**Kick-off: GPS bait boat with one bait compartment**

Our customer is a chain of tackle shops that sells under its own label. Its anglers want to carry bait from the bank to a marked spot, drop it there, and have the boat come back by GPS. The chain will take 20,000 boats a year and reopens the price every year. This is a middle-priced product. Cost matters a lot, but a boat that leaks comes back at our expense.

**Targets**
- Bait: 2 kg payload, and at least 0.8 litre level with the rim. It leaves over the water on a radio command, clear of the boat.
- The boat stays upright while the bait leaves, and keeps 25 mm of freeboard with 2 kg aboard.
- An angler closes the bait compartment with one hand and no more than 25 N, even with the power off.
- Speed 1 m/s, radio reach 500 m, 3 hours at cruising speed. It must turn on the spot between reeds.
- At most 550 x 300 x 350 mm with the compartment shut and the antenna on, and at most 2.5 kg with the battery.
- One hand carries it fully loaded. It gets set down on hard ground, which must not harm its drive.
- Use is on fresh water, in sun and rain. Rain in the bait compartment must run out by itself, and none may reach the electrics.

**Given by the customer**
- Battery pack: 7.4 V, 10 Ah, 42 x 44 x 72 mm, on a lead with a 5.5 x 2.1 mm barrel connector for 5 A. The angler changes it without tools.
- Handset: 2.4 GHz.

**Our means**

We mould, assemble and tank-test in house. Regular suppliers do press work, die casting, springs, turning and milling, tube and wire bending, thermoforming, rubber and foam, plating, circuit boards, and catalogue motors, servos and fasteners.

# The design

## What 2 kg of bait does to a small boat

Two cases size the boat: 2 kg afloat, and 2 kg while it is being tipped. At 0.8 litre a level load of ordinary bait weighs less than 1 kg, so 2 kg means dense or heaped bait.

A hull 235 mm wide under a 260 mm deck has a waterplane of roughly 900 cm². Two kilograms sink it 2,000 / 900 = 2.2 cm, or 22 mm, on average, and more at the stern if the bait sits there.

| Choice | Taken | Alternative | Why the alternative loses |
|---|---|---|---|
| Hull | one hull, 500 x 260 mm over the deck | two hulls of 80 x 450 mm | about 610 cm² of waterplane, so 2 kg sink it 33 mm |
| Release | hopper tips over the stern | trapdoor and chute, 130 x 140 mm | the chute takes 182 cm² of waterplane: 28 mm |
| Power to tip | springs that the angler winds by shutting the hopper | servo on the hinge | 1.9 N m needed, a standard servo gives 0.25 continuously |
| Steering | two propellers, 156 mm apart | one propeller and a rudder | equal disc area needs 54 mm instead of 38, and a rudder turns the boat only while the propeller also pushes it along |
| Motors | in pods under the hull | inside, on sloping shafts | a 28 mm motor above the bottom puts the axis at least 31 mm higher: 12 degrees or more over a 150 mm shaft |

The hull is deepest aft, under the hopper. Empty, it therefore floats about 3 degrees by the bow.

## Tipping without a tipping motor

The hopper is 167 x 144 mm at the rim and holds about 0.95 litre. It hinges at its rear edge and falls through 115.5 degrees onto two rubber pads. Its rear wall leans 9 degrees, so it ends as a chute of 34 degrees whose lip lies 3 mm outside the stern.

The bait's centre is 93 mm ahead of the hinge: 2 x 9.81 x 0.093 = 1.8 N m, or 1.9 with the hopper. The coils in the two hinges give 2 x 38 N mm, which is 4% of that. A separate lifter does the work. A 3 mm spring turns an arm under the hopper with 1.55 N m. The arm's 72 mm give 22 N at the tip, 106 mm from the hinge, so 2.3 N m. With the hinges' coils that makes 2.4 N m. The spring's bending stress is 32 x 1,550 / (π x 3³) = 585 MPa, about 670 with curvature.

The torque fades as the hopper rises, to an estimated 1.6 N m at 20 degrees and 0.1 at 90. This is deliberate: a heavy load rises only as fast as it pours off, so it is not held high above a narrow boat. A one-way vane damper slows an empty hopper.

## A latch that clicks shut with the power off

The latch head turns with an upright stem, and its nose covers the hopper's front lip. Empty, the springs push that lip up with 2.4 / 0.165 = 15 N; the head is sized for 18 N. A torsion spring holds the latch shut; the servo's horn only pushes it open. A wedge on the hopper turns the nose aside as a hand presses down, so closing needs no current.

Opening takes 139 N mm for the spring at full travel, 15 x 0.2 x 18.6 = 56 for friction on the lip, about 13 for friction of the stem's collar under the deck, and 15 for the greased O-ring: 0.22 N m. The servo is rated at 0.25 and stalls at 0.5. A dry ring adds up to 45 N mm, which makes 0.27 and briefly exceeds the continuous rating.

## Two drives in pods of their own

Each pod holds a 390 brushed motor that drives a 38 mm propeller directly. At 5,300 rpm and 26 mm of pitch the propeller would advance 88 x 0.026 = 2.3 m/s without slip, which leaves over half for slip at 1 m/s.

| Per drive | Needed | Available |
|---|---|---|
| Torque | 16 mN m, 20 at peak | 9.8 mN m/A x 1.9 A = 19, or 22 at the current limit of 2.2 A, before friction, which is to be measured |
| Coupling | 20 mN m | 200 mN m |
| Shaft, at the M3 core | 16 x 20 / (π x 2.39³) = 7.5 MPa | far below yield |

The 4 mm shaft runs in two bronze bushes in a brass tube. The lip seal is outermost with grease behind it, so the bushes stay out of the lake. An Oldham coupling takes up misalignment with the motor. Blade tips clear tunnel and guard by 4 mm, and the guards are the boat's lowest points, 6 mm below the tips.

## Keeping rain on the right side of the deck

Twelve screws pull the deck onto a 3 mm foam cord in a groove 1.95 mm deep, a squeeze of 35%. The lid squeezes its 4 mm gasket by 1.2 mm on the battery well's raised rim.

The hopper's recess drains into the lifter's channel, and from there through an 8 mm scupper into a standpipe that is open at the keel. Water passes through the hull without entering it.

Without a drain of its own the hopper would hold rain until it tips. Four slots of 12 x 3 mm in its floor let the rain into the recess: two at the front, as the empty boat floats by the bow, and two at the rear, as bait pulls the stern down. Under 10 mm of water one slot passes 0.6 x 35 mm² x 440 mm/s = 9 ml/s, while a downpour of 50 mm an hour on the rim's 240 cm² brings 0.33 ml/s. Surface tension can hold back the last 6 mm until the boat rocks. Pellets of 4 mm stay in; finer bait can fall into the channel, which the angler rinses with the hopper open.

## Materials and processes at 20,000 a year

This volume pays for moulds for all the plastics. Thermoformed shells would need the bosses, the cord's groove and the standpipe added by hand.

| Pieces | Material | Process | What it asks of the shape |
|---|---|---|---|
| Hull, deck, hopper | ABS | injection moulding | 2.2 mm walls, draft; blind bosses in hull and deck |
| Lid, latch bar, knobs, pods, caps, guards, control box | ABS | injection moulding | mostly 2 mm walls; the pod needs a slide |
| Propellers, lifter arm | PA6-GF30 | injection moulding | blades that do not overlap; arm cored from both ends |
| Latch head and stem, lifter holder | acetal | injection moulding | holder's eyes in line for one side pin |
| Hinge leaves, motor plates | stainless 304 | stamping | 1.2 mm sheet |
| Hinge pins | stainless 304 | heading, then peening | plain shank |
| Hinge, lifter and latch springs | stainless 301 | winding | straight or cranked legs, no hooks |
| Handle | stainless 304 | bending, drilling, polishing | one 8 mm rod, two equal bends |
| Handle feet, shaft tubes | brass C360 | turning | round shapes; slot milled in the feet, which are then chrome-plated |
| Shafts | stainless 303 | turning, grinding | steps that fall toward the propeller |
| Stern pads; drain plug | EPDM | die cutting; rubber moulding | flat; parted under its head |
| Lid gasket, gauge seal | foam | die cutting | flat rings |
| Screw caps | TPE | injection moulding | parted under the head |
| Main board | FR4 | etching and placing | flat, 1.6 mm thick |

Motors, couplings, servo, damper, bushes, seals, switch, antenna, radio and GPS modules, gauge, connectors and fasteners are bought.

## Wires that let the deck come off

The battery feeds a toggle switch that cuts everything, then a 5 A fuse. Flat out the boat draws about 4.1 A, and at most 4.7 A, against the connector's 5 A; how warm connector and fuse get at 4.7 A is to be tested. Motor wires rise through each pod's spigot, which is potted. They have enough slack to lay the deck beside the hull, and their plugs are reached through notches in the control box. Motors, lamps and gauge use different connector series, so a lead of one kind does not fit the socket of another. The two motors' plugs are alike, so assembly must check their sides.

## Building and opening it

1. Set the shaft's end play of 0.4 mm in its tube, press in the seal, and bond the tube into the pod's cap.
2. Close the pods, pot their wires, screw pods and guards under the hull and test for leaks.
3. Fit latch, lifter, hinges, hopper, handle and electronics to the deck. The hopper goes on open, with its springs nearly slack.
4. Plug in the motors, lower the deck so that the scupper enters the standpipe, and drive the twelve screws.

A pod comes off with two screws once its guard is removed and its wires are freed. The battery comes out after two finger knobs.

## Check against the brief

| Target | Verdict |
|---|---|
| 0.8 litre | met, about 0.95 |
| 2 kg released | lifts off if the bait is spread evenly, 2.4 against 1.9 N m; **missed** for a lump that sticks; emptying clear of the stern to be tested |
| Upright while tipping | to be tested; doubtful with a sticking heap |
| 25 mm freeboard with 2 kg | **missed**: about 16 mm at the stern by estimate; 25 mm holds to about 1.65 kg; hull sides and deck must rise by 12 mm, 16 + 12 = 28, which lifts the bait too; 3 mm to spare is little for an estimate, so the new hull must be floated with 2 kg |
| Closing with 25 N, power off | works without power; 15 N for the springs, about 20 with the wedge, to be tested |
| 1 m/s, 500 m, turning on the spot | to be tested, as is the return by GPS; the radio is on the handset's 2.4 GHz, but the buyer must name its protocol |
| 3 hours | 74 Wh / 22 W = 3.4 h at cruise, but only if a new pack is emptied fully; to be tested |
| 550 x 300 x 350 mm | met: 500 x 260 x 312; 324 high once raised, and at most 300 wide |
| 2.5 kg | to be weighed with the bigger hull; 2.03 kg is the specified weight of the boat as drawn |
| One-hand carrying | rod strong enough for 40 N loaded: 42 x 118 / 4 / 50 = 25 MPa, with yield at about 200; the deck under its feet is still to be calculated; but 2 kg of bait sits 121 mm behind the handle and pulls the stern down with 2.4 N m, so it hangs stern down: **missed**; the handle's pivots must move aft over the loaded boat's centre of gravity, beside the hopper, and its grip must fold forward, clear of the rising hopper |
| Propellers off hard ground | met on flat ground, 6 mm or more under the tips; but the guards' feet end 76 mm from the stern, far behind the centre of gravity, so the boat tips forward onto pods and bow; that the pods bear this isn't shown, and the guards must reach forward under them |
| Drainage, dry electrics | the hopper drains through its slots, 9 ml/s each against 0.33 of rain, and the recess under it drains too; the last 6 mm of water, draining with wet bait aboard, and leaks, to be tested; if the 6 mm stay, ribs under the slots must draw them off |
| Sun | not shown: plain ABS turns brittle in UV, so the outer parts need a UV-stabilised grade or ASA, and a weathering test |
| Battery without tools | met: two finger knobs and a barrel connector |
| Cost | not costed; parts, moulds and assembly must be priced before release |

Weak spots, all still open:
- A dense 2 kg lump that sticks stops at 20 degrees or less and stays aboard. A stronger lifter would hold it high above the boat, so the buyer must say whether such lumps matter.
- A heap of more than about 1.1 kg that never lets go could still upset the boat, so the instructions ask for loose bait, and the hull must get wider, within the 300 mm allowed, by as much as a stability sum shows.
- The gap over the stern pads closes on a finger with about 8 N. The buyer must say whether it may; if not, it needs a finger guard.
- With 2 kg aboard the scupper's mouth is only about 9 mm above the water, and the stern sits low, so some rain stays in the rear end of the drain channel. In the raised deck its floor must slope down to the scupper.
- Bait finer than the hopper's 3 mm slots can fall into that channel; it then misses the drop, and can clog the 8 mm scupper until the angler rinses it. The buyer must name the finest bait, which sets the slots' width.

Still to be done, as the model that follows has none of these changes:
1. Work out the hull's height and width together; release waits for this.
2. Fit handle and hopper to the new deck; release waits for this too.
3. Get the buyer's answer on lumps before the lifter is released.
4. Lengthen the guards, choose a UV-resistant plastic for the outer parts and settle the other weak spots, also before release.

design.py (build123d, millimetres) builds the pieces and their assembly, and ends with product, the parts list, where each made piece names the folder of its shop programs. Its other words: bodies: what moves as one, the first standing still; joins: how the copies of a body hold; joints: a tree, each at 0 in the pose drawn; after: joints that move first; holds_by: the pair that keeps a setting, or hand, or load; stops: copies that meet at the end of a range; followers: pushed along until they touch; springs: their two ends; cables: drawn only; order: each copy with the way it comes from, and how far; show: about six seconds of the product at work; comes_out: pulls right out; slack: loose by nature, but captive; in_place: wound, tied or threaded where it sits; carries: the load of its use; yearly: how many are made in a year; spec: the ratings, loads, sizes and flows of such a product; turn: leaves its place by turning; lead: screwed in along its way; drives: what moves each axis; tools: tool points with their payload; balances: it walks, flies, swims or balances. Part 1 of 4:

FILE: design.py
"""GPS bait boat with one hopper. X to starboard, Y forward from the stern edge of the deck, Z up from the guards."""

from functools import cache
from math import acos, asin, atan2, cos, degrees, radians, sin, sqrt, tan

from build123d import *


SIDES = (-1, 1)  # port, starboard
WALL = 2.2  # hull, deck and hopper
THIN = 2.0  # small mouldings
RIB = 1.3
DRAFT, PIN_DRAFT, SHUT_OFF = 1.5, 0.6, 4  # the last where the mould's halves shut on each other
CORNER = WALL / 2  # radius of the inside corners between walls; ribs take half of it
PILOT, CLEAR, BOSS = 2.3, 3.2, 6.4  # for 2.9 mm tapping screws
SMALL_PILOT, SMALL_CLEAR, SMALL_BOSS = 1.8, 2.5, 5.0  # for 2.2 mm tapping screws
RING_CORD, RING_GAP, RING_ROOM = 1.5, 1.2, 2.1  # O-rings: 20% squeeze
RING_LEAD, RING_LEAD_ANGLE = 1.2, 18  # lead-in of their bores
FACE_CORD, FACE_GAP, FACE_ROOM, FOOT_RING, SMA_RING = 1, 0.8, 2.6, 6, 6.5  # O-rings under deck fittings: 20% squeeze

# Plans: half beam, stern, start of the bow's arc, its radius, radius of the nose, radius of the stern corners
DECK_PLAN = (130, 0, 238, 345, 24, 14)
STEP1_PLAN = (110.5, 15, 240, 305, 28, 0)
STEP2_PLAN = (92, 26, 228, 205, 64, 0)
BILGE_PLAN = (116.5, 13.5, 234, 335, 13, 4.5)

# Deck
FLANGE_Z, SKIRT, FLANGE_EDGE = 138, 13, 1.5
STEP1_Z, STEP2_Z, STEP_LEAN, STEP_EDGE, STEP_CORNER = 150, 169, 19, 5, 7
RIM_Z = FLANGE_Z - WALL
UNDER_DECK = STEP2_Z - WALL
SCREW_INSET, COLLAR_D, COLLAR_BORE, COLLAR_H = 6.2, 8.8, 6.2, 3
STERN_SCREW_X, SIDE_SCREW_Y, BOW_SCREW_ANGLE = 110, (20, 123, 238), 24.7
RECESS_HALF, RECESS_REAR, RECESS_FRONT, RECESS_R, RECESS_DRAFT, RECESS_Z, RECESS_EDGE = 73.5, 44.5, 194.5, 6, 4, 130, 3
SILL_W, SILL_REAR, SILL_H, SILL_R = 126, 27, 0.7, 2.5
PAD_X, PAD_Y, PAD_SIZE, PAD_R = 45, 6.8, (34, 11, 4), 0.8
DRAIN_Y, DRAIN_D, DRAIN_HEAD = 478, 5, (8.5, 5)
LAMP_X, LAMP_Y, LAMP_BOSS, LAMP_Z = 96.5, 47.5, (9, 2), 149.5
GAUGE_X, GAUGE_Y, GAUGE_SIZE, GAUGE_R, GAUGE_WINDOW = 99, 73.5, (13.6, 19, 4.6), 1.2, (7, 10.5)
GAUGE_CUT, GAUGE_CUT_R, GAUGE_PLINTH, GAUGE_SEAL_T, GAUGE_Z, GAUGE_DEPTH = (9.2, 14.6), 0.6, 0.3, 1, 1, 9
SWITCH_X, SWITCH_Y, SWITCH_HOLE, SWITCH_THROW, SWITCH_PIVOT = 59, 270, 6.2, 12, 4
ANTENNA_X, ANTENNA_Y, ANTENNA_HOLE, ANTENNA_L = -59, 265, 6.5, 141  # SMA socket, 1/4-36
SMA_D, SMA_FLATS, SMA_NUT, SMA_TAIL, SWITCH_TAG_X, SWITCH_DEPTH, LAMP_LEAD_X = 6.35, 11, 2, 13, 2.4, 17, 1.25
GPS_Y, GPS_SIZE, GPS_TAPE = 412, (28, 28, 9), 1

# Hull: y, then the bottom's height at each of BOTTOM_X. It is deepest aft, under the hopper; its full forefoot stays in the water while the bait tips.
# Empty, it floats 3 degrees by the bow with 74 of freeboard aft and 22 of water over the propellers. The stern keeps 46 with the hopper brim-full (1 kg)
BOTTOM_X = (0, 20, 38, 54, 135)
BOTTOM_ROWS = [(0, 28, 39, 45, 40, 40), (140, 28, 39, 45, 40, 40), (170, 34, 45, 50, 47, 47), (200, 42, 53, 59, 59, 61), (260, 51, 63, 69, 70, 72),
               (320, 51, 63, 69, 70, 72), (380, 51, 60, 65, 66, 69), (420, 51, 58, 62, 64, 70), (460, 56, 62, 67, 71, 82), (500, 96, 106, 114, 122, 146)]
SPRUE_PAD = (140, 27.7, 9)  # y, z, diameter
BOTTOM_STEP, BILGE_Z, FLAT_Z, CHINE_R = 20, 20, 40, 2.5
HULL_INSET, HULL_FLANGE_INSET, HULL_BOSS_Z = 11.8, 2.7, 126
CORD_D, CORD_INSET, GROOVE_W, GROOVE_H = 3, 11.1, 3.1, 1.95  # sponge, squeezed 35%
FRAME_Y, FRAME_DEPTH, FRAME_TOP = (60, 135, 215), 8, 111

# Drives, measured along the shaft from the pod's mouth
SHAFT_X, SHAFT_Z, POD_Y = 78, 25, 76
TUNNEL_R, TUNNEL_END, TUNNEL_TIP = 23, 158, 200
POD_R, POD_WAIST, POD_STRAIGHT, POD_L = 18.6, 16.4, 60, 106
CAP_R, CAP_FLANGE, CAP_HUB_R, CAP_TAIL, CAP_CONE, CAP_NECK, CAP_SEAT, CAP_LAND = 15.5, 2.5, 8, -27, (13.7, -10.5), -23, -12.5, 2
LUG_X, LUG_L, KEY_W = 20.2, 11, 3
WING_X, WING_Y, WING_T, WING_W = 28.5, 39, 3, 9
SPIGOT_Y, SPIGOT_D, SPIGOT_BORE, SPIGOT_SEAT, SPIGOT_TOP, SPIGOT_COLLAR, SPIGOT_GLAND = 71, 9, 5.8, 20, 45, 14.2, 10
MOTOR_Y, MOTOR_D, MOTOR_L, MOTOR_SHAFT, MOTOR_PILOT, MOTOR_HOLES, MOTOR_TAG_X = 12, 27.7, 46, 2.3, 10, 16, 8  # 390 can: two M2.5 holes 16 apart
MOTOR_REACH, MOTOR_FLAT, MOTOR_TAG_DROP, MOTOR_TAG_L, MOTOR_WIRE, MOTOR_CORE_X = 11, 0.3, 3, 4.5, 1.6, 1.2
PLATE_T, PLATE_D, PLATE_KEY_R, PLATE_HOLES, KEY_NOTCH = 1.2, 30.8, 14.4, (MOTOR_PILOT + 0.1, 2.7), (KEY_W + 0.3, 2.5, 0.4)
# Tube, bushes, shaft, hub and seal make a cartridge, whose end play is set with a feeler before it goes into the cap. The seal is outermost, with grease
# behind it, and goes on last, over the smaller thread and a cone
SHAFT_D, SHAFT_PLAY, SHAFT_FLAT, SHAFT_CHAMFER, SHAFT_THREAD, SHAFT_RUN_OUT, SHAFT_CONE = 4, 0.03, (4.6, 0.4), 0.3, (3, 8.5), 1, (3.5, 0.8)
TUBE_D, TUBE_L, TUBE_FLANGE, TUBE_CHAMFER, GREASE_ROOM = 12, 25.5, (14, 1.5), 0.3, (8.6, 7.7)
BUSH_D, BUSH_L, BUSH_FLANGE, SEAL_D, SEAL_L, SEAL_SEAT, SEAL_LEAD = 6, 4, (8, 1), 10, 4, 4.8, 0.8
END_PLAY, SHIM_D, WASHER_T, NUT_T, NYLON_NUT_T = 0.4, 8, 0.5, 2.4, 4
CLIP_GROOVE, CLIP_D, CLIP_T, CLIP_PLAY = 3.2, 7, 0.6, 0.05  # DIN 6799
COUPLING_D, COUPLING_HUB_L, COUPLING_DISC_L, COUPLING_TONGUE, COUPLING_GAP, SET_SCREW_L = 10, 5, 6, (3, 2.2), 0.5, 4  # Oldham: takes 0.5 of offset, 2 degrees and 1 of length
INSERT_D, INSERT_L, INSERT_KNURL, INSERT_TEETH, INSERT_GROOVE = 4, 6, 4.6, 12, 1.6
TUBE_Y = CAP_SEAT + TUBE_FLANGE[1] - TUBE_L
CLIP_Y = TUBE_Y + GREASE_ROOM[1] - BUSH_FLANGE[1] - END_PLAY / 2 - WASHER_T - CLIP_T
COUPLING_Y = TUBE_Y + TUBE_L + BUSH_FLANGE[1] + END_PLAY / 2 + WASHER_T
COUPLING_L = 2 * (COUPLING_HUB_L + COUPLING_GAP) + COUPLING_DISC_L
PROP_Y = -41
SHAFT_Y = PROP_Y - INSERT_L + 0.5
SHAFT_L = round(COUPLING_Y + COUPLING_HUB_L - SHAFT_Y, 1)
PROP_D, PROP_PITCH, BLADES, BLADE_W, BLADE_Y, HUB_D, HUB_L, HUB_TAIL = 38, 26, 3, 14, 5, 8.6, 10, 5
BLADE_L, BLADE_T, BLADE_EDGE, BLADE_CAMBER = 16.5, (2.2, 1.1), 0.4, 0.7  # outline's length; thickest at root and tip; at the edges; the back's share of the swell
GUARD_Y, GUARD_L, GUARD_RAKE, GUARD_FOOT_L, GUARD_TOP, GUARD_EAR_X, GUARD_EAR_W, GUARD_EARS = 17, 86, 2, 58, FLAT_Z - SHAFT_Z - 1, 29.5, 8, (5.5, 78)
GUARD_WINDOW, GUARD_SLOTS = (11, 56, 71, -5), ((0, 8, 7, 49), (13.5, 6.5, 7, 51))  # aft, front at the sill, front at the top, sill; x, width, from, to

# Hopper and hinges
HINGE_X, HINGE_Y, HINGE_Z, HINGE_L = 37, 26.3, 154.3, 38
LEAF_T, KNUCKLE_R, KNUCKLE_W, KNUCKLE_GAP, CURL, LEAF_FROM, LEAF_TO, LEAF_R = 1.2, 3.1, 6.5, 0.3, 300, 4, 17, 1.5
STUD_X, STUD_Y, STUD_D, STUD_HOLE, STUD_L = 13, 11, 3, 3.4, 10
STUD_RING_GAP = 1.15  # 23% squeeze
PIN_D, PIN_HEAD, PIN_TAIL, PIN_GRIP = 3.6, (5.6, 1), (5, 0.7), 38.4
WIRE_D, COIL_R, COIL_PITCH, COILS, LEG_SLANT, LEG_BEND_R, LEG_TIP, SPRING_PRELOAD = 0.8, 2.85, 0.85, 11, 20, 3, 10.5, 120
TRAY_HALF, TRAY_REAR, TRAY_FRONT, TRAY_R, TRAY_Z, TRAY_DRAFT, TRAY_EDGE = 72, 25, 192.5, 6, 136, 4, 4
TRAY_RIM_REAR, TRAY_RIM_FRONT, TRAY_REAR_LEAN, LEDGE_Y, TRAY_TIP = 187.3, 183.4, 9, 46.5, 115.5
HEEL_R, EJECTOR_Y, EJECTOR_MARK = 3, 62, (7, 0.2)
TRAY_SLOT_X, TRAY_SLOT_Y, TRAY_SLOT = 20, (55, 182), (12, 3, 1.2)  # drains at both ends of the floor, over the lifter's channel; the last: width, length, corner radius
TRAY_PRESS, STOP_AT, STOP_D = 0.4, (50, 178), 4.4  # degrees that a hand presses it past shut, onto two pips
LEDGE_Z = HINGE_Z + KNUCKLE_R

# Lifter: under the hopper a torsion spring turns an arm, which helps the hinges' springs; a vane damper keeps it from throwing the hopper.
# Together they give 2.4 N m shut (2 kg of bait asks 1.9), 1.6 at 20 degrees, 0.7 at 50 and 0.1 at 90, where the gap over the pads closes on a finger with 8 N.
# So the hopper rises only as fast as a heavy load pours off: a dense lump of 2 kg stops at 20 degrees or less, with the boat upright, while a brim-full hopper (1 kg)
# goes right over. Bait that is heaped above the rim must be loose
LIFT_AT, LIFT_L, LIFT_SWING, LIFT_WEB, LIFT_TIP, LIFT_TAIL, LIFT_LUG = (61, 123.5), 72, 98, 3, (8, 9), (4, 9.3, 9), (3.5, 6, 8.5)  # tip: diameter, width; tail and lug: width, length, reach along the axis
LIFT_HUB, LIFT_MANDREL, LIFT_JOURNAL, LIFT_CORE, LIFT_PLAY = (13, 15), (12.6, 56.6), (10, 4), 6.8, 0.2  # each a diameter and a length
LIFT_WIRE, LIFT_COIL_R, LIFT_PITCH, LIFT_COILS, LIFT_SLANT, LIFT_LEGS, LIFT_PRELOAD = 3, 8.5, 3.1, 16, 25, (58, 25), 106  # 1.55 N m and 680 MPa when shut, 0.1 N m on its stop
LIFT_SLOPE = degrees(asin((TRAY_Z - LIFT_TIP[0] / 2 - LIFT_AT[1]) / LIFT_L))
DAMPER_D, DAMPER_L, DAMPER_KEY, DAMPER_SHAFT = 14, 20, (3, 1.4), (8, 5.5, 9)  # key: width, height; shaft: diameter, flats, length
HOLDER_X, HOLDER_Y, HOLDER_BASE, HOLDER_TONGUE, HOLDER_SCREW_AT = (-34.3, 60.5), (-10.2, 20), 2.5, (13, 60), ((-17, 15), (48, 15))
CHEEK_T, CHEEK_WALL, DAMPER_CHEEK_X = 3, 2.3, (-32.5, -21.5)
RAIL_X, RAIL_Y, RAIL_H = 7, (74, 108, 160, 186), 7  # two ribs under the hopper carry the arm's push to its front wall
# The lifter's channel is the recess's lowest place, and drains at its front through a standpipe in the hull
CHANNEL_W, CHANNEL_REAR, CHANNEL_FRONT, CHANNEL_R, CHANNEL_Z = 73, 48.5, 194.9, 3, 110
BAY_X, BAY_FRONT = 63, 124  # it widens to starboard for the spring
SCUPPER_Y, SCUPPER_D, SCUPPER_BORE, SCUPPER_END, STANDPIPE_D, STANDPIPE_TOP = 185, 12, 8, 96, 20, 106

# Latch: a spring turns the head over the hopper's lip. The servo's horn only pushes it open, so that the hopper clicks shut, also without power
BAR_HALF, BAR_REAR, BAR_FRONT, BAR_H, BAR_R = 75.5, 195.2, 221.8, 10.5, 3
BAR_SCREW_X, BAR_SCREW_Y, BAR_BOSS_H, BAR_WELL_D, CAP_HEAD = 44.2, 208.8, 3, 7, (11, 1.2)
LATCH_Y, LATCH_Z, LATCH_SWING, LATCH_FLOOR, LATCH_CORE, LATCH_NOSE_CORE = 210, 179.9, 75, 2.5, 4.8, (-8.2, 8.4, 5.4)  # the last: y, height, diameter
LATCH_HUB = (0, -13.5, 7.4, 14.2)  # height, nose, tail, width
LATCH_ROWS = [(3.7, -20.5, 7.6, 14.6), (4.9, -21.8, 8, 15.8), (7.3, -20.4, 7.7, 15), (9.5, -16.5, 6.9, 12.6), (11, -11.5, 5.4, 9)]
SCOOP_AT, SCOOP_SIZE, SCOOP_SKEW = (8.6, -2.5, 11.4), (5.2, 10.5, 4.6), 4  # centre, half axes
WEDGE_X, WEDGE_Y, WEDGE_Z = (-6.5, -4.5, 9), 193.6, (139, 171)  # on the hopper's front: it pushes the head's nose aside
STEM_D, STEM_FLATS, STEM_GRIP, STEM_COLLAR, STEM_Z, GLAND = 7, 5, 5.5, (9.6, 14.1), 152.5, (13.6, 4)
STEM_RING_GAP = 1.25  # 17% squeeze, packed with silicone grease: the ring drags 15 N mm, and 30 to 60 if it runs dry
ARM_ANGLE, ARM_R, ARM_W, ARM_T, FINGER_D, FINGER_DROP, FINGER_RISE, POST_D, POST_RIB = 60, 12, 5, 2.4, 4, 4.5, 6.5, 4.4, 7
CATCH_WIRE, CATCH_R, CATCH_PITCH, CATCH_COILS, CATCH_LEG, CATCH_PRELOAD = 1.1, 6, 1.15, 8, 10.5, 120  # 86 N mm shut, 139 and 1,070 MPa open
SERVO_SIZE, SERVO_OFFSET, SERVO_HOLES, SERVO_TAB, SERVO_TAB_Z, SERVO_TOP = (40, 20, 36), 10, (48, 10), 2.5, 137, 8  # standard size
SPLINE_D, HORN_Z, HORN_T, HORN_W, HORN_L = 5.9, 11.5, 2.5, 5, 14
POST_ANGLE = ARM_ANGLE - degrees(asin((ARM_W + POST_D) / 2 / ARM_R))
HORN_ANGLE = ARM_ANGLE - degrees(asin((HORN_W + FINGER_D) / 2 / ARM_R))

# Handle
HANDLE_X, HANDLE_Y, HANDLE_D, HANDLE_BEND_R, HANDLE_Z, HANDLE_PIVOT_Z, HANDLE_TAIL, HANDLE_CHAMFER, HANDLE_FOLD = 59, 240.5, 8, 12, 210, 177.5, 3.2, 2, 57.5
FOOT_D, FOOT_H, FOOT_BORE, FOOT_DEPTH, FOOT_SLOT, FOOT_STUD, FOOT_RELIEF, FOOT_HOLE, HANDLE_PIN_D = 15, 14.5, 8.5, 11, 8.3, (6, 12), (4.6, 2), 6.4, 2.5
FOOT_CHAMFER = 0.6
FOOT_PIP = (5.4, 2, 2.4)  # ahead of the stud, diameter, depth: clocks the foot

# Battery well and lid
WELL_Y, WELL_W, WELL_L, WELL_R, COAMING_Z = 275.8, 67, 91.6, 5.5, 174.5
WELL_FLOOR, GROMMET_AT, GROMMET_HOLE, FENCE_H = 102, (-14, 250), 8, 6
LEAD_D, LEAD_CORE_Y = 1.8, 1.2
BATTERY_AT, BATTERY_SIZE, BATTERY_R, SLEEVE_RIM = (-3.5, 294.5), (42, 44, 72), 9, (4.5, 0.4)
LID_GAP, LID_Z, LID_H, LID_R, LID_EDGE = 0.8, 169.8, 9.5, 8, 1.5
KNOB_X, KNOB_BOSS, TAB_W, TAB_T, TAB_HOLE = 46, (9, 2.5), 13, 2.4, 4
KNOB_D, KNOB_H, KNOB_SEAT, KNOB_SCREW_L, KNOB_LIFT, KNOB_PITCH = 10, 8.5, 6, 20, 2.8, 0.5
LID_INSIDE = (WELL_W + 2 * LID_GAP, WELL_L + 2 * LID_GAP)
GASKET_T, GASKET_W, GASKET_SIZE, GASKET_R = 4, 6, (68, 92.5), (6, 2)
LID_LIFT, LID_CLEAR, LID_SWING, LID_COCK, LID_ROLL = 1.3, 4.4, 127.4, 15, 4
SPARE_KNOB_AT = (-21, 263)
TAB_Z = STEP2_Z + KNOB_BOSS[1]
PLUG_AT, PLUG_LEAN, PLUG_STOW, PLUG_TWIST, PLUG_D, JACK_L, PLUG_L = (24.5, 301, 208), 29, 42, 120, 10.5, 42, 30  # 5.5 x 2.1 barrel connector

# Control box and main board
BOX_Y, BOX_SIZE, BOX_R, BOX_RIM_Z, BOX_EAR = 126, (106, 74, 27.6), 6, 100, (45, 42)
BOX_NOTCH_W, LEAD_Z = 22, BOX_RIM_Z + 3.3  # a finger reaches each motor's plug through a notch; the other leads pass over the rim
BOARD_SIZE, BOARD_R, BOARD_HOLES, BOARD_HOLE_D, BOARD_POST = (96, 64, 1.6), 3, (88, 56), 2.7, 8.5
BOX_Z = BOX_RIM_Z - BOX_SIZE[2]
BOARD_Z = BOX_Z + BOARD_POST
# JST series: pitch, length beyond the pins, width, height of the socket, height to the top of its plug. Each kind of lead has a series or pin count of its own
SERIES = {"VH": (3.96, 4.2, 8, 9.4, 13), "XH": (2.5, 4.9, 5.75, 7, 9.8), "PH": (2, 3.9, 4.5, 6, 8), "ZH": (1.5, 3, 3.5, 4.5, 5.6)}
VH_PITCH, VH_HOLE = SERIES["VH"][0], 1.7
PORTS = {"supply": (31, 25, 0, 2, "VH"), "servo": (14, 26, 0, 3, "XH"), "gps": (-3, 26, 0, 6, "XH"), "port motor": (-42, -12, 90, 2, "XH"), "starboard motor": (42, -12, 90, 2, "XH"),
         "port lamp": (-24, -26, 0, 2, "PH"), "starboard lamp": (10, -26, 0, 2, "PH"), "gauge": (24, -26, 0, 2, "ZH")}  # x, y, angle, pins, series
RADIO_AT, RADIO_SIZE, RADIO_STAND, RADIO_HEADER, RADIO_COAX_Y = (-28, 14), (15.2, 29), 2.5, (-1.8, -11.5), 11.5


def lean(height, angle=DRAFT):
    return abs(height) * tan(radians(angle))


def level(x, y, z0, z1):
    """The plane at z0 that faces z1."""
    return Plane((x, y, z0), x_dir=(1, 0, 0), z_dir=(0, 0, 1 if z1 > z0 else -1))


def peg(x, y, z0, z1, d, draft=PIN_DRAFT):
    """A boss or cored hole, d across at z0, that narrows toward z1."""
    if not draft:
        return Solid.make_cylinder(d / 2, abs(z1 - z0), level(x, y, z0, z1))
    return Solid.make_cone(d / 2, d / 2 - lean(z1 - z0, draft), abs(z1 - z0), level(x, y, z0, z1))


def slab(x, y, z0, z1, w, l, r=0, draft=DRAFT):
    """A block, w by l at z0, that narrows toward z1."""
    with BuildPart() as part:
        with BuildSketch():
            RectangleRounded(w, l, r) if r else Rectangle(w, l)
        extrude(amount=abs(z1 - z0), taper=draft)
    return part.part.solid().moved(level(x, y, z0, z1).location)


def round_floor(solid, r):
    return solid.fillet(r, solid.faces().sort_by(Axis.Z)[0].edges())


def turned(points, axis=Axis.Z):
    """A solid of revolution about Z or Y from (radius, height) corners."""
    with BuildPart() as part:
        with BuildSketch(Plane.XZ if axis == Axis.Z else Plane.XY):
            Polygon(*points, align=None)
        revolve(axis=axis)
    return part.part.solid()


def gland(x, y, z0, z1, d, lead=RING_LEAD, gap=RING_GAP):
    """The room for an O-ring on a shank of d, entered at z0 by a lead-in."""
    bore, way = d / 2 + gap, 1 if z1 > z0 else -1
    return turned([(0, 0), (bore + lean(lead, RING_LEAD_ANGLE), 0), (bore, way * lead), (bore, z1 - z0), (0, z1 - z0)]).moved(Pos(x, y, z0))


def edges_at(part, z):
    """The edges that lie level at that height."""
    return part.edges().filter_by(lambda e: all(abs((e @ t).Z - z) < 0.01 for t in (0, 0.5, 1)))


def creases(part):
    """The edges at which two faces meet at an angle."""
    normals = {}
    for face in part.faces():
        for edge in face.edges():
            normals.setdefault(edge, []).append(face.normal_at(edge @ 0.5))
    return [edge for edge, pair in normals.items() if pair[0].get_angle(pair[-1]) > 10]


def foot_of(part, z):
    """The edges round what stands on the level face at that height, or hangs from it."""
    face = part.faces().filter_by(Plane.XY).filter_by_position(Axis.Z, z - 0.01, z + 0.01).sort_by(SortBy.AREA)[-1]
    return face.inner_wires().sort_by(SortBy.LENGTH)[-1].edges()


def polar(radius, angle):
    return Vector(cos(radians(angle)), sin(radians(angle))) * radius


def plan(sizes, z, inset=0):
    """The boat's outline at height z: square stern, straight sides, an arc to each side of a round nose."""
    half, stern, start, radius, nose, corner = sizes
    centre, rise = Vector(half - radius, start), acos((radius - half) / (radius - nose))
    on_arc = lambda angle: centre + Vector(cos(angle), sin(angle)) * (radius - inset)
    across = lambda p: Vector(-p.X, p.Y)
    tip, side, aft = Vector(0, start + (radius - nose) * sin(rise) + nose - inset), half - inset, stern + inset
    with BuildSketch(Plane.XY.offset(z)) as sketch:
        with BuildLine():
            Polyline((-side, start), (-side, aft), (side, aft), (side, start))
            ThreePointArc(on_arc(0), on_arc(rise / 2), on_arc(rise))
            ThreePointArc(on_arc(rise), tip, across(on_arc(rise)))
            ThreePointArc(across(on_arc(rise)), across(on_arc(rise / 2)), across(on_arc(0)))
        make_face()
        if corner:
            fillet(sketch.vertices().group_by(Axis.Y)[0], max(corner - inset, 2.3))
    face = sketch.sketch.face()
    return face if face.normal_at().Z > 0 else -face


def band(outer, inner, z0, z1):
    """A ring that follows the deck's edge between two insets."""
    return Solid.extrude(plan(DECK_PLAN, z0, outer), (0, 0, z1 - z0)).cut(Solid.extrude(plan(DECK_PLAN, z0, inner), (0, 0, z1 - z0)))


def flange_screws():
    half, _, start, radius, _, _ = DECK_PLAN
    reach, angle = radius - SCREW_INSET, radians(BOW_SCREW_ANGLE)
    side = [(STERN_SCREW_X, SCREW_INSET), *((half - SCREW_INSET, y) for y in SIDE_SCREW_Y), (half - radius + reach * cos(angle), start + reach * sin(angle))]
    return [(0, SCREW_INSET), *((s * x, y) for s in SIDES for x, y in side), (0, plan(DECK_PLAN, 0, SCREW_INSET).bounding_box().max.Y)]


FLANGE_SCREWS = flange_screws()
HINGE_STUDS = [(s * HINGE_X + k * STUD_X, HINGE_Y + STUD_Y) for s in SIDES for k in SIDES]
GUARD_SCREWS = [(s * SHAFT_X + k * GUARD_EAR_X, GUARD_Y + y) for s in SIDES for k in SIDES for y in GUARD_EARS]
POD_SCREWS = [(s * SHAFT_X + k * WING_X, POD_Y + WING_Y) for s in SIDES for k in SIDES]
BOX_SCREWS = [(s * BOX_EAR[0], BOX_Y + k * BOX_EAR[1]) for s in SIDES for k in SIDES]
BOARD_SCREWS = [(s * BOARD_HOLES[0] / 2, k * BOARD_HOLES[1] / 2) for s in SIDES for k in SIDES]
HOLDER_SCREWS = [(x, LIFT_AT[0] + y) for x, y in HOLDER_SCREW_AT]
SERVO_SCREWS = [(SERVO_OFFSET + s * SERVO_HOLES[0] / 2, LATCH_Y + k * SERVO_HOLES[1] / 2) for s in SIDES for k in SIDES]


# ---------------------------------------------------------------- deck

def deck_step(sizes, foot, top, inset):
    sunk = WALL + 1
    with BuildPart() as step:
        extrude(plan(sizes, foot - sunk, inset / cos(radians(STEP_LEAN)) - lean(sunk, STEP_LEAN)), amount=top - inset - foot + sunk, taper=STEP_LEAN)
        fillet([e for e in step.edges() if e.center().Y < sizes[1] + 20 and abs((e @ 0).Z - (e @ 1).Z) > 1], STEP_CORNER - inset)
        fillet(step.faces().sort_by(Axis.Z)[-1].edges(), STEP_EDGE - inset)
    return step.part


@cache
def deck_body(inset=0):
    """The deck as one solid; with an inset, the room under it."""
    bottom, recess_front = FLANGE_Z - SKIRT - inset, RECESS_FRONT + inset
    recess_w, recess_l = 2 * (RECESS_HALF + inset), RECESS_FRONT - RECESS_REAR + lean(STEP2_Z - STEP1_Z, RECESS_DRAFT) + 2 * inset
    with BuildPart() as body:
        extrude(plan(DECK_PLAN, bottom, inset - lean(inset)), amount=SKIRT, taper=DRAFT)
        fillet(body.faces().sort_by(Axis.Z)[-1].edges(), CORNER if inset else FLANGE_EDGE)
        add(deck_step(STEP1_PLAN, FLANGE_Z, STEP1_Z, inset))
        fillet(foot_of(body.part, FLANGE_Z - inset), CORNER + inset)
        add(deck_step(STEP2_PLAN, STEP1_Z, STEP2_Z, inset))
        # the hopper's recess, open to the stern above the first step
        add(slab(0, recess_front / 2, STEP2_Z, STEP1_Z - inset, recess_w, recess_front, RECESS_R + inset, RECESS_DRAFT), mode=Mode.SUBTRACT)
        fillet([e for e in edges_at(body.part, STEP2_Z - inset) if abs(abs(e.center().X) - RECESS_HALF) < inset + 0.01], CORNER if inset else RECESS_EDGE)
        fillet(foot_of(body.part, STEP1_Z - inset), CORNER + inset)
        add(round_floor(slab(0, recess_front - recess_l / 2, STEP2_Z, RECESS_Z - inset, recess_w, recess_l, RECESS_R + inset, RECESS_DRAFT), CORNER + inset), mode=Mode.SUBTRACT)
    return body.part


def well_body(grow, top=COAMING_Z):
    """The room in the battery well, grown all round."""
    inset = WALL - grow + lean(COAMING_Z - top, 1)
    return round_floor(slab(0, WELL_Y, top, WELL_FLOOR - grow, WELL_W - 2 * inset, WELL_L - 2 * inset, WELL_R - inset, 1), CORNER + grow)


def channel_body(grow, top=STEP2_Z):
    """The room in the lifter's channel, grown all round."""
    half = CHANNEL_W / 2
    with BuildPart() as room:
        with BuildSketch(Plane.XY.offset(top)) as outline:
            Polygon((-half, CHANNEL_REAR), (BAY_X, CHANNEL_REAR), (BAY_X, BAY_FRONT), (half, BAY_FRONT), (half, CHANNEL_FRONT), (-half, CHANNEL_FRONT), align=None)
            fillet(outline.vertices(), CHANNEL_R)
            offset(amount=grow - lean(STEP2_Z - top, 1))
        extrude(amount=CHANNEL_Z - grow - top, taper=1)
    return round_floor(room.part.solid(), CORNER + grow)


def recess_cove():
    """Rounds the corner under the first step, behind the recess."""
    y, z = RECESS_REAR - WALL + lean(WALL, RECESS_DRAFT), STEP1_Z - WALL
    with BuildPart() as cove:
        with BuildSketch(Plane.YZ) as section:
            Polygon((y - WALL, z), (y, z), (y + lean(WALL, RECESS_DRAFT), z - WALL), (y + CORNER, z - WALL), (y + CORNER, z + CORNER), (y - WALL, z + CORNER), align=None)
            fillet(section.vertices().sort_by_distance((y, z, 0))[0], CORNER)
        extrude(amount=RECESS_HALF - RECESS_R, both=True)
    return cove.part


@cache
def make_deck():
    under_step, under_recess, under_channel = STEP1_Z - WALL, RECESS_Z - WALL, CHANNEL_Z - WALL
    post, gland_z, holder_hole_z = polar(ARM_R, POST_ANGLE), STEP2_Z + GLAND[1], CHANNEL_Z - 7.6
    knob_floor = TAB_Z + TAB_T + KNOB_SEAT - KNOB_SCREW_L - 1
    box_bosses = [(x, y, under_channel if x > 0 and y < BAY_FRONT else under_recess) for x, y in BOX_SCREWS]
    bar_boss_z, (battery_x, battery_y), (battery_w, battery_l, _) = STEP2_Z + BAR_BOSS_H, BATTERY_AT, BATTERY_SIZE
    with BuildPart() as deck:
        add(deck_body())
        add(deck_body(WALL), mode=Mode.SUBTRACT)
        # battery well and its coaming
        add([slab(0, WELL_Y, STEP2_Z, COAMING_Z, WELL_W, WELL_L, WELL_R), well_body(WALL, UNDER_DECK)])
        add(well_body(0), mode=Mode.SUBTRACT)
        fillet(foot_of(deck.part, STEP2_Z) + foot_of(deck.part, UNDER_DECK), CORNER)
        # the lifter's channel, which notches the recess's front wall for the latch's wedge
        add(channel_body(WALL, UNDER_DECK + 1) & deck_body().fuse(channel_body(WALL, RECESS_Z - 1)))
        add(channel_body(0), mode=Mode.SUBTRACT)
        fillet([e for e in edges_at(deck.part, under_recess) if abs(e.center().X - BAY_X) < WALL], CORNER)
        add(recess_cove())
        # on top: screw collars, the sill with the hinges' pads, the hopper's stops, lamp bosses, knob bosses, the bar's bosses, the latch gland, a plinth for the gauge, pips for the handle's feet, the battery's fence
        add([*(peg(x, y, FLANGE_Z - 1, FLANGE_Z + COLLAR_H, COLLAR_D, 2) for x, y in FLANGE_SCREWS),
             slab(0, (SILL_REAR + RECESS_REAR - 0.4) / 2, STEP1_Z - 1, STEP1_Z + SILL_H, SILL_W, RECESS_REAR - 0.4 - SILL_REAR, SILL_R),
             *(peg(s * STOP_AT[0], STOP_AT[1], RECESS_Z - 1, TRAY_Z - lean(STOP_AT[1] - HINGE_Y, TRAY_PRESS), STOP_D, 2) for s in SIDES),
             *(slab(s * HINGE_X, HINGE_Y + STUD_Y, STEP1_Z - 1, HINGE_Z - KNUCKLE_R, HINGE_L + 2, 2 * (LEAF_TO - STUD_Y) + 1, 1) for s in SIDES),
             *(peg(s * LAMP_X, LAMP_Y, STEP1_Z - 1, STEP1_Z + LAMP_BOSS[1], LAMP_BOSS[0] - 0.2, 2) for s in SIDES),
             *(peg(s * KNOB_X, WELL_Y, STEP2_Z - 1, TAB_Z, KNOB_BOSS[0], 2) for s in SIDES),
             *(peg(s * BAR_SCREW_X, BAR_SCREW_Y, STEP2_Z - 1, bar_boss_z, BOSS) for s in SIDES),
             peg(0, LATCH_Y, STEP2_Z - 1, gland_z, GLAND[0]),
             slab(GAUGE_X, GAUGE_Y, STEP1_Z - 1.5, STEP1_Z + GAUGE_PLINTH, *GAUGE_SIZE[:2], GAUGE_R),
             *(peg(s * HANDLE_X, HANDLE_Y + FOOT_PIP[0], STEP2_Z - 1, STEP2_Z + FOOT_PIP[2] - 0.9, FOOT_PIP[1] - 0.1) for s in SIDES),
             *(slab(battery_x + s * (battery_w + RIB + 0.5) / 2, battery_y, WELL_FLOOR - 1, WELL_FLOOR + FENCE_H, RIB, battery_l / 2, 0, PIN_DRAFT) for s in SIDES),
             slab(battery_x, battery_y - (battery_l + RIB + 0.5) / 2, WELL_FLOOR - 1, WELL_FLOOR + FENCE_H, battery_w / 2, RIB, 0, PIN_DRAFT)])
        # the scupper's spigot, whose step pushes its ring past the standpipe's lead-in
        add([peg(0, SCUPPER_Y, under_channel + 1, STANDPIPE_TOP - RING_LEAD, SCUPPER_D + 2 * RING_GAP - 0.1), peg(0, SCUPPER_Y, STANDPIPE_TOP - RING_LEAD, SCUPPER_END, SCUPPER_D)])
        chamfer(deck.edges().filter_by(GeomType.CIRCLE).sort_by(Axis.Z)[0], 0.8)
        # underneath: the latch's stop post with its rib, a collar round the antenna's socket, blind bosses for lifter, knobs, bar, servo
        # and control box, and a fence for the GPS module
        add([peg(post.X, LATCH_Y + post.Y, UNDER_DECK + 1, STEM_Z, POST_D + 2 * lean(UNDER_DECK - STEM_Z, PIN_DRAFT)),
             slab(post.X + POST_RIB / 2, LATCH_Y + post.Y, UNDER_DECK + 1, STEM_Z + 1, POST_RIB, RIB + 0.2, 0, PIN_DRAFT),
             peg(ANTENNA_X, ANTENNA_Y, UNDER_DECK + 1, UNDER_DECK - 2.5, SMA_FLATS + 4.6),
             *(peg(x, y, under_channel + 1, holder_hole_z - 1.6, BOSS) for x, y in HOLDER_SCREWS),
             *(peg(s * KNOB_X, WELL_Y, UNDER_DECK + 1, knob_floor - 1.6, KNOB_BOSS[0] - 1.4) for s in SIDES),
             *(peg(s * BAR_SCREW_X, BAR_SCREW_Y, UNDER_DECK + 1, UNDER_DECK - 5, BOSS) for s in SIDES),
             *(peg(x, y, UNDER_DECK + 1, SERVO_TAB_Z, SMALL_BOSS + 0.4) for x, y in SERVO_SCREWS),
             *(peg(x, y, z + 1, BOX_RIM_Z, BOSS + 0.2) for x, y, z in box_bosses),
             *(slab(s * (GPS_SIZE[0] + RIB + 0.6) / 2, GPS_Y, under_step + 1, under_step - 4, RIB, GPS_SIZE[1] * 0.7, 0, PIN_DRAFT) for s in SIDES)])
        # holes cored from above
        add([*(peg(x, y, FLANGE_Z + COLLAR_H, FLANGE_Z, COLLAR_BORE, 2) for x, y in FLANGE_SCREWS),
             *(peg(x, y, FLANGE_Z + 1, RIM_Z - 1, CLEAR, 0) for x, y in FLANGE_SCREWS),
             *(peg(x, y, HINGE_Z, under_step - 1, STUD_HOLE, 0) for x, y in HINGE_STUDS),
             *(peg(x, y, HINGE_Z, HINGE_Z - KNUCKLE_R - STUD_RING_GAP, STUD_D + 2 * RING_ROOM, 0) for x, y in HINGE_STUDS),
             *(peg(s * HANDLE_X, HANDLE_Y, STEP2_Z + 1, STEP2_Z - FACE_GAP, FOOT_RING + FACE_ROOM, 0) for s in SIDES),
             *(peg(x, y, CHANNEL_Z, holder_hole_z, PILOT, 0) for x, y in HOLDER_SCREWS),
             *(peg(s * KNOB_X, WELL_Y, TAB_Z, TAB_Z - INSERT_L, INSERT_D, 0) for s in SIDES),
             *(peg(s * KNOB_X, WELL_Y, TAB_Z - 1, knob_floor, STUD_HOLE + 0.1) for s in SIDES),
             *(peg(s * BAR_SCREW_X, BAR_SCREW_Y, bar_boss_z, UNDER_DECK - 3.4, PILOT, 0) for s in SIDES),
             gland(0, LATCH_Y, gland_z, gland_z - RING_ROOM - RING_LEAD / 2, STEM_D, RING_LEAD / 2, STEM_RING_GAP),
             peg(0, LATCH_Y, gland_z, UNDER_DECK - 1, STEM_D + 0.3, 0),
             *(peg(s * HANDLE_X, HANDLE_Y, STEP2_Z + 1, UNDER_DECK - 1, FOOT_HOLE, 0) for s in SIDES),
             peg(SWITCH_X, SWITCH_Y, STEP2_Z + 1, UNDER_DECK - 1, SWITCH_HOLE, 0),
             peg(ANTENNA_X, ANTENNA_Y, STEP2_Z + 1, UNDER_DECK - 1, ANTENNA_HOLE, 0),
             slab(GAUGE_X, GAUGE_Y, STEP1_Z + 1, under_step - 1, *GAUGE_CUT, GAUGE_CUT_R, 0),
             peg(0, DRAIN_Y, FLANGE_Z + 1, RIM_Z - 1, DRAIN_D, 0),
             peg(0, SCUPPER_Y, CHANNEL_Z, SCUPPER_END, SCUPPER_BORE + 0.2),
             peg(*GROMMET_AT, WELL_FLOOR + 1, WELL_FLOOR - WALL - 1, GROMMET_HOLE, 0)], mode=Mode.SUBTRACT)
        # holes cored from below; the lamps are 5 mm LEDs
        add([*(peg(s * LAMP_X, LAMP_Y, under_step - 1, LAMP_Z + 1, 6.1, 0) for s in SIDES),
             *(peg(s * LAMP_X, LAMP_Y, LAMP_Z, STEP1_Z + LAMP_BOSS[1], 5.1, 0) for s in SIDES),
             *(peg(x, y, SERVO_TAB_Z, SERVO_TAB_Z + 16, SMALL_PILOT + 0.1) for x, y in SERVO_SCREWS),
             *(peg(x, y, BOX_RIM_Z, min(z + 0.6, under_recess - 1.3), PILOT + 0.1) for x, y, z in box_bosses),
             peg(ANTENNA_X, ANTENNA_Y, UNDER_DECK - 1, UNDER_DECK + FACE_GAP, SMA_RING + FACE_ROOM, 0)], mode=Mode.SUBTRACT)
        # a hexagon keeps the antenna's socket from turning
        with BuildSketch(Plane.XY.offset(UNDER_DECK)):
            with Locations((ANTENNA_X, ANTENNA_Y)):
                RegularPolygon((SMA_FLATS + 0.3) / 2, 6, major_radius=False)
        extrude(amount=-3, mode=Mode.SUBTRACT)
    return deck.part


# ---------------------------------------------------------------- hull

def bottom_heights(y):
    """The bottom's heights at y, on curves through BOTTOM_ROWS that never overshoot them."""
    rows = BOTTOM_ROWS
    rates = [[(v - u) / (b[0] - a[0]) for u, v in zip(a, b)] for a, b in zip(rows, rows[1:])]
    slopes = [rates[0], *([2 * p * q / (p + q) if p * q > 0 else 0 for p, q in zip(a, b)] for a, b in zip(rates, rates[1:])), rates[-1]]
    k = max(i for i in range(len(rows) - 1) if rows[i][0] <= max(y, 0))
    h = rows[k + 1][0] - rows[k][0]
    t = (y - rows[k][0]) / h
    return [(1 + 2 * t) * (1 - t) ** 2 * a + t * (1 - t) ** 2 * h * p + t * t * (3 - 2 * t) * b + t * t * (t - 1) * h * q for a, b, p, q in zip(rows[k], rows[k + 1], slopes[k], slopes[k + 1])][1:]


def bottom_section(y, inset):
    """All that lies above the bottom at y: a V keel, an arch to each side, then straight to the chine."""
    heights = bottom_heights(y)
    along = (bottom_heights(y + 1)[1] - bottom_heights(y - 1)[1]) / 2
    outward = (heights[-1] - heights[-2]) / (BOTTOM_X[-1] - BOTTOM_X[-2])
    deadrise = (heights[1] - heights[0]) / BOTTOM_X[1]
    lift, roof, edges = inset * sqrt(1 + along ** 2 + outward ** 2), 2 * FLANGE_Z, []
    for s in SIDES:
        points = [Vector(s * x, y, z + lift) for x, z in zip(BOTTOM_X, heights)]
        edges += [Edge.make_spline(points[:-1], [Vector(s, 0, deadrise), Vector(s, 0, outward)], parameters=list(BOTTOM_X[:-1]), scale=False),
                  Edge.make_line(points[-2], points[-1]), Edge.make_line(points[-1], (points[-1].X, y, roof))]
    return Wire([*edges, Edge.make_line((-BOTTOM_X[-1], y, roof), (BOTTOM_X[-1], y, roof))])


def tunnel(side, inset):
    radius = TUNNEL_R + inset
    with BuildPart() as part:
        with BuildSketch():
            with BuildLine():
                Polyline((0, TUNNEL_TIP + 1.5 * inset), (0, -1), (radius, -1), (radius, TUNNEL_END))
                TangentArc((radius, TUNNEL_END), (0, TUNNEL_TIP + 1.5 * inset), tangent=(0, 1))
            make_face()
        revolve(axis=Axis.Y)
    return part.part.moved(Pos(side * SHAFT_X, 0, SHAFT_Z))


@cache
def hull_body(inset=0):
    """The hull as one solid; with an inset, the room in it."""
    with BuildPart() as body:
        loft([plan(BILGE_PLAN, BILGE_Z, inset), plan((*DECK_PLAN[:5], HULL_INSET + BILGE_PLAN[5]), RIM_Z + inset / 10, HULL_INSET + inset)], ruled=True)
        add(Solid.make_loft([bottom_section(y, inset) for y in range(0, BOTTOM_ROWS[-1][0] + 1, BOTTOM_STEP)]), mode=Mode.INTERSECT)
        if not inset:
            fillet([e for e in body.edges() if e.center().Z < FLAT_Z + 3 and abs(e.center().X) > SHAFT_X], CHINE_R)
        add([tunnel(s, inset) for s in SIDES], mode=Mode.SUBTRACT)
        if inset == WALL:
            fillet([e for e in creases(body.part) if e.center().Z < RIM_Z - 1], CORNER)
    return body.part


def flange_boss(z):
    """It narrows up and down from z; a chamfer clears the round corner inside the deck's skirt."""
    with BuildPart() as boss:
        add([peg(0, 0, z, end, BOSS) for end in (RIM_Z, HULL_BOSS_Z)])
        chamfer(edges_at(boss.part, RIM_Z), CORNER / 2)
    return boss.part


@cache
def make_hull():
    land = RIM_Z - GROOVE_H
    seat_y, seat_z, guard_z, wing_z = POD_Y + SPIGOT_Y, SHAFT_Z + SPIGOT_SEAT, SHAFT_Z + GUARD_TOP, SHAFT_Z + WING_T
    inside, boss_top, wall_x = FLAT_Z + 2, FLAT_Z + 9.5, DECK_PLAN[0] - HULL_INSET - WALL
    with BuildPart() as hull:
        add(hull_body())
        # flange, the outer lip of the cord's groove, and a boss for each deck screw
        add(band(HULL_FLANGE_INSET, HULL_INSET + 1.2, land - WALL, land))
        fillet(foot_of(hull.part, land - WALL), CORNER)
        add(band(CORD_INSET - GROOVE_W / 2 - RIB, HULL_INSET + 1.2, land, RIM_Z))
        with Locations(*FLANGE_SCREWS):
            add(flange_boss(land - 1))
        add(hull_body(WALL), mode=Mode.SUBTRACT)
        add(band(CORD_INSET - GROOVE_W / 2, CORD_INSET + GROOVE_W / 2, land, RIM_Z + 1), mode=Mode.SUBTRACT)
        add(peg(0, SPRUE_PAD[0], SPRUE_PAD[1] + 2.5, SPRUE_PAD[1], SPRUE_PAD[2], 10))
        # frames between side and bottom
        add(hull_body(WALL / 2).intersect(Compound([slab(s * wall_x, y, FLAT_Z, FRAME_TOP, 2 * FRAME_DEPTH, THIN, 0, 0.5) for s in SIDES for y in FRAME_Y])).solids())
        fillet(hull.edges(Select.NEW), CORNER / 2)
        # the standpipe, which is open to the lake and takes the deck's scupper
        add(hull_body(WALL / 2) & peg(0, SCUPPER_Y, SPRUE_PAD[1], STANDPIPE_TOP, STANDPIPE_D))
        fillet(hull.edges(Select.NEW), CORNER)
        add([gland(0, SCUPPER_Y, STANDPIPE_TOP, STANDPIPE_TOP - RING_LEAD - RING_ROOM, SCUPPER_D),
             peg(0, SCUPPER_Y, BILGE_Z, STANDPIPE_TOP, SCUPPER_D + 0.3 + 2 * lean(STANDPIPE_TOP - BILGE_Z, PIN_DRAFT))], mode=Mode.SUBTRACT)
        # blind bosses for guards and pods, and a gland for each pod's spigot
        add([*(peg(x, y, inside, z, BOSS + 0.4) for x, y in GUARD_SCREWS for z in (guard_z, boss_top)),
             *(peg(x, y, inside, z, BOSS + 0.4) for x, y in POD_SCREWS for z in (wing_z, boss_top - 2))])
        add([peg(s * SHAFT_X, seat_y, SHAFT_Z + TUNNEL_R + 0.4, z, SPIGOT_COLLAR + 1) for s in SIDES for z in (seat_z, seat_z + SPIGOT_GLAND)])
        fillet(hull.edges(Select.NEW), CORNER)
        add([*(peg(x, y, RIM_Z, HULL_BOSS_Z + 1.6, PILOT, 0) for x, y in FLANGE_SCREWS),
             *(peg(x, y, guard_z, boss_top - 1.8, PILOT, 0) for x, y in GUARD_SCREWS),
             *(peg(x, y, wing_z, boss_top - 1.6 - 2, PILOT + 0.1) for x, y in POD_SCREWS),
             *(gland(s * SHAFT_X, seat_y, seat_z, seat_z + RING_LEAD + RING_ROOM, SPIGOT_D) for s in SIDES),
             *(peg(s * SHAFT_X, seat_y, seat_z, seat_z + SPIGOT_GLAND, SPIGOT_D + 0.4) for s in SIDES)], mode=Mode.SUBTRACT)
    return hull.part


def make_rim_cord():
    with BuildPart() as cord:
        path = plan(DECK_PLAN, 0, CORD_INSET).outer_wire()
        with BuildSketch(Plane(path @ 0, z_dir=path % 0)):
            Circle(CORD_D / 2)
        sweep(path=path)
    return cord.part


# ---------------------------------------------------------------- hopper and hinges

def tray_rim():
    """The plane of the hopper's rim, which falls toward the bow."""
    return Plane((0, TRAY_REAR, TRAY_RIM_REAR), x_dir=(1, 0, 0), z_dir=(0, TRAY_RIM_REAR - TRAY_RIM_FRONT, TRAY_FRONT - TRAY_REAR))

def tray_body(inset=0):
    top, floor, ledge = TRAY_RIM_REAR + 1, TRAY_Z + inset, LEDGE_Z + inset
    outline = lambda z: [(x * (TRAY_HALF - inset - lean(TRAY_RIM_FRONT, TRAY_DRAFT) + lean(z, TRAY_DRAFT)), y, z) for x, y in (
        (-1, TRAY_REAR + inset + lean(TRAY_RIM_REAR, TRAY_REAR_LEAN) - lean(z, TRAY_REAR_LEAN)), (1, TRAY_REAR + inset + lean(TRAY_RIM_REAR, TRAY_REAR_LEAN) - lean(z, TRAY_REAR_LEAN)),
        (1, TRAY_FRONT - inset - lean(TRAY_RIM_FRONT, TRAY_DRAFT) + lean(z, TRAY_DRAFT)), (-1, TRAY_FRONT - inset - lean(TRAY_RIM_FRONT, TRAY_DRAFT) + lean(z, TRAY_DRAFT)))]
    with BuildPart() as body:
        loft([Face(Wire.make_polygon(outline(z))) for z in (floor, top)], ruled=True)
        fillet([e for e in body.edges() if abs((e @ 0).Z - (e @ 1).Z) > 1], TRAY_R - inset)
        fillet(body.faces().sort_by(Axis.Z)[0].edges(), TRAY_EDGE - inset)
        # the ledge over the hinges, and the round heel under it
        heel = LEDGE_Y + inset + lean(ledge - floor, TRAY_DRAFT)
        with BuildSketch(Plane.YZ) as notch:
            Polygon((0, floor - 1), (heel + 10, floor - 1), (heel, floor), (LEDGE_Y + inset, ledge), (0, ledge), align=None)
            fillet(notch.vertices().sort_by_distance((heel, floor, 0))[0], HEEL_R - inset)
            fillet(notch.vertices().group_by(Axis.Y)[-1].sort_by(Axis.X)[-1], 1 + inset)
        extrude(amount=TRAY_HALF + 1, both=True, mode=Mode.SUBTRACT)
        if inset == WALL:
            fillet([e for e in creases(body.part) if e.center().Z < top - 1], CORNER)
    return body.part


def hopper_rail():
    """A rib under the hopper's floor, about x = 0."""
    (rear, deep_from, deep_to, front), root = RAIL_Y, TRAY_Z + 1
    with BuildPart() as rail:
        with BuildSketch(Plane.YZ):
            Polygon((rear, root), (rear, TRAY_Z), (deep_from, TRAY_Z - RAIL_H), (deep_to, TRAY_Z - RAIL_H), (front, TRAY_Z - 1), (front + 0.1, root), align=None)
        extrude(amount=RIB, both=True)
        add(slab(0, (rear + front) / 2, root, TRAY_Z - RAIL_H, RIB, front - rear + 2, 0, PIN_DRAFT), mode=Mode.INTERSECT)
    return rail.part


def latch_wedge():
    (left, apex, right), (low, high), top = WEDGE_X, WEDGE_Z, TRAY_RIM_REAR
    with BuildPart() as wedge:
        with BuildSketch(Plane.XZ.offset(-WEDGE_Y)):
            Polygon((left, low), (apex, low), (right, high), (right + lean(top - high), top), (left - lean(top - low), top), align=None)
        extrude(amount=6)
        add(slab(0, WEDGE_Y - 10, top, low, 4 * right, 20, 0, PIN_DRAFT), mode=Mode.INTERSECT)
    return wedge.part


def make_hopper():
    with BuildPart() as hopper:
        add(tray_body())
        # the latch's wedge, and the ribs between which the lifter's arm slides
        add(latch_wedge())
        with Locations(*((s * RAIL_X, 0) for s in SIDES)):
            add(hopper_rail())
        add(tray_body(WALL), mode=Mode.SUBTRACT)
        split(bisect_by=tray_rim(), keep=Keep.BOTTOM)
        add(peg(0, EJECTOR_Y, TRAY_Z + 1, TRAY_Z + WALL + EJECTOR_MARK[1], EJECTOR_MARK[0], 0))
        add([*(peg(x, y, LEDGE_Z - 1, LEDGE_Z + WALL + 1, STUD_HOLE, 0) for x, y in HINGE_STUDS),
             *(slab(s * TRAY_SLOT_X, y, TRAY_Z - 1, TRAY_Z + WALL + 1, *TRAY_SLOT, 0) for s in SIDES for y in TRAY_SLOT_Y)], mode=Mode.SUBTRACT)
    return hopper.part


KNUCKLES = (-HINGE_L / 2, HINGE_L / 2 - 2 * KNUCKLE_W - KNUCKLE_GAP)  # where each knuckle of a leaf begins


def make_hinge_leaf():
    """The pin's axis is X; the leaf lies under it and points forward."""
    with BuildPart() as leaf:
        with BuildSketch(Plane.XY.offset(-KNUCKLE_R)) as flat:
            with Locations((0, (LEAF_FROM + LEAF_TO) / 2)):
                Rectangle(HINGE_L, LEAF_TO - LEAF_FROM)
            fillet(flat.vertices().group_by(Axis.Y)[-1], LEAF_R)
            with Locations(*((x, 0) for x in KNUCKLES)):
                Rectangle(KNUCKLE_W, LEAF_FROM, align=(Align.MIN, Align.MIN))
            with Locations(*((s * STUD_X, STUD_Y) for s in SIDES)):
                Circle(STUD_D / 2, mode=Mode.SUBTRACT)
        extrude(amount=LEAF_T)
        with BuildSketch(Plane.XZ):
            with Locations(*((x, -KNUCKLE_R) for x in KNUCKLES)):
                Rectangle(KNUCKLE_W, LEAF_T, align=(Align.MIN, Align.MIN))
        revolve(axis=Axis((0, 0, 0), (-1, 0, 0)), revolution_arc=CURL)
    return leaf.part


def make_hinge_pin():
    """As it is after its tail is peened."""
    with BuildPart() as pin:
        with BuildSketch(Plane.XZ):
            Rectangle(PIN_D / 2, PIN_GRIP, align=(Align.MIN, Align.MAX))
            Rectangle(PIN_HEAD[0] / 2, PIN_HEAD[1], align=(Align.MIN, Align.MIN))
            with Locations((0, -PIN_GRIP)):
                Rectangle(PIN_TAIL[0] / 2, PIN_TAIL[1], align=(Align.MIN, Align.MAX))
        revolve(axis=Axis.Z)
        fillet(pin.edges().filter_by(GeomType.CIRCLE).sort_by(Axis.Z)[-1], 0.4)
    return pin.part


COIL_ANGLE = 360 * COILS + 180 + 2 * LEG_SLANT
COIL_L = COIL_PITCH * COIL_ANGLE / 360
LEG_Z = KNUCKLE_R - LEAF_T - WIRE_D / 2
LEG_RUN = (COIL_R * cos(radians(LEG_SLANT)) - LEG_Z - LEG_BEND_R * (1 - cos(radians(LEG_SLANT)))) / sin(radians(LEG_SLANT))
LEG_FLAT = LEG_TIP - (COIL_R + LEG_BEND_R) * sin(radians(LEG_SLANT)) - LEG_RUN * cos(radians(LEG_SLANT))


def make_hinge_spring():
    """Coiled about X, as it sits with the hopper shut, wound up by its preload; it unwinds as the hopper tips. Each leg is cranked to lie on its leaf."""
    slant = radians(LEG_SLANT)
    with BuildPart() as spring:
        with BuildLine() as wire:
            add(Edge.make_helix(COIL_PITCH, COIL_L, COIL_R).moved(Plane((COIL_L / 2, 0, 0), x_dir=(0, sin(slant), -cos(slant)), z_dir=(-1, 0, 0)).location))
            for s in SIDES:
                on_coil = Vector(-s * COIL_L / 2, COIL_R * sin(slant), s * COIL_R * cos(slant))
                crank = on_coil + Vector(0, cos(slant), -s * sin(slant)) * LEG_RUN
                Line(on_coil, crank)
                TangentArc(crank, (on_coil.X, LEG_TIP - LEG_FLAT, s * LEG_Z), tangent=crank - on_coil)
                Line((on_coil.X, LEG_TIP - LEG_FLAT, s * LEG_Z), (on_coil.X, LEG_TIP, s * LEG_Z))
        path = wire.wire()
        with BuildSketch(Plane(path @ 0, z_dir=path % 0)):
            Circle(WIRE_D / 2)
        sweep(path=path)
    return spring.part


def make_stern_pad():
    with BuildPart() as pad:
        with BuildSketch():
            RectangleRounded(*PAD_SIZE[:2], PAD_R)
        extrude(amount=PAD_SIZE[2])
    return pad.part


# ---------------------------------------------------------------- lifter

LIFT_ANGLE = 360 * LIFT_COILS + 180 + LIFT_SLANT
LIFT_COIL_L, LIFT_COIL_X = LIFT_PITCH * LIFT_ANGLE / 360, (LIFT_WEB + LIFT_WIRE) / 2 + 0.3
LIFT_TIPS = (Vector(LIFT_COIL_X + LIFT_COIL_L, LIFT_LEGS[0], -LIFT_COIL_R), (Rot(-LIFT_SLANT, 0, 0) * Pos(LIFT_COIL_X, LIFT_LEGS[1], LIFT_COIL_R)).position)
DAMPER_X = -LIFT_HUB[1] - LIFT_PLAY
EYE_X = LIFT_MANDREL[1] + LIFT_PLAY + CHEEK_T / 2
HOLDER_FLOOR = CHANNEL_Z - LIFT_AT[1]
ACROSS = Plane.YZ.location  # lays what is built along Z on the lifter's axis


def damper_outline(z0, z1, play=0):
    """The damper's case with its key."""
    return peg(0, 0, z0, z1, DAMPER_D + play, 0).fuse(slab(0, -DAMPER_D / 2, z0, z1, DAMPER_KEY[0] + play, 2 * DAMPER_KEY[1] + play, 0, 0))


def damper_flats(z0, z1, play=0, draft=0):
    return peg(0, 0, z0, z1, DAMPER_SHAFT[0] + play, draft) & slab(0, 0, z0, z1, 2 * DAMPER_D, DAMPER_SHAFT[1] + play, 0, draft)
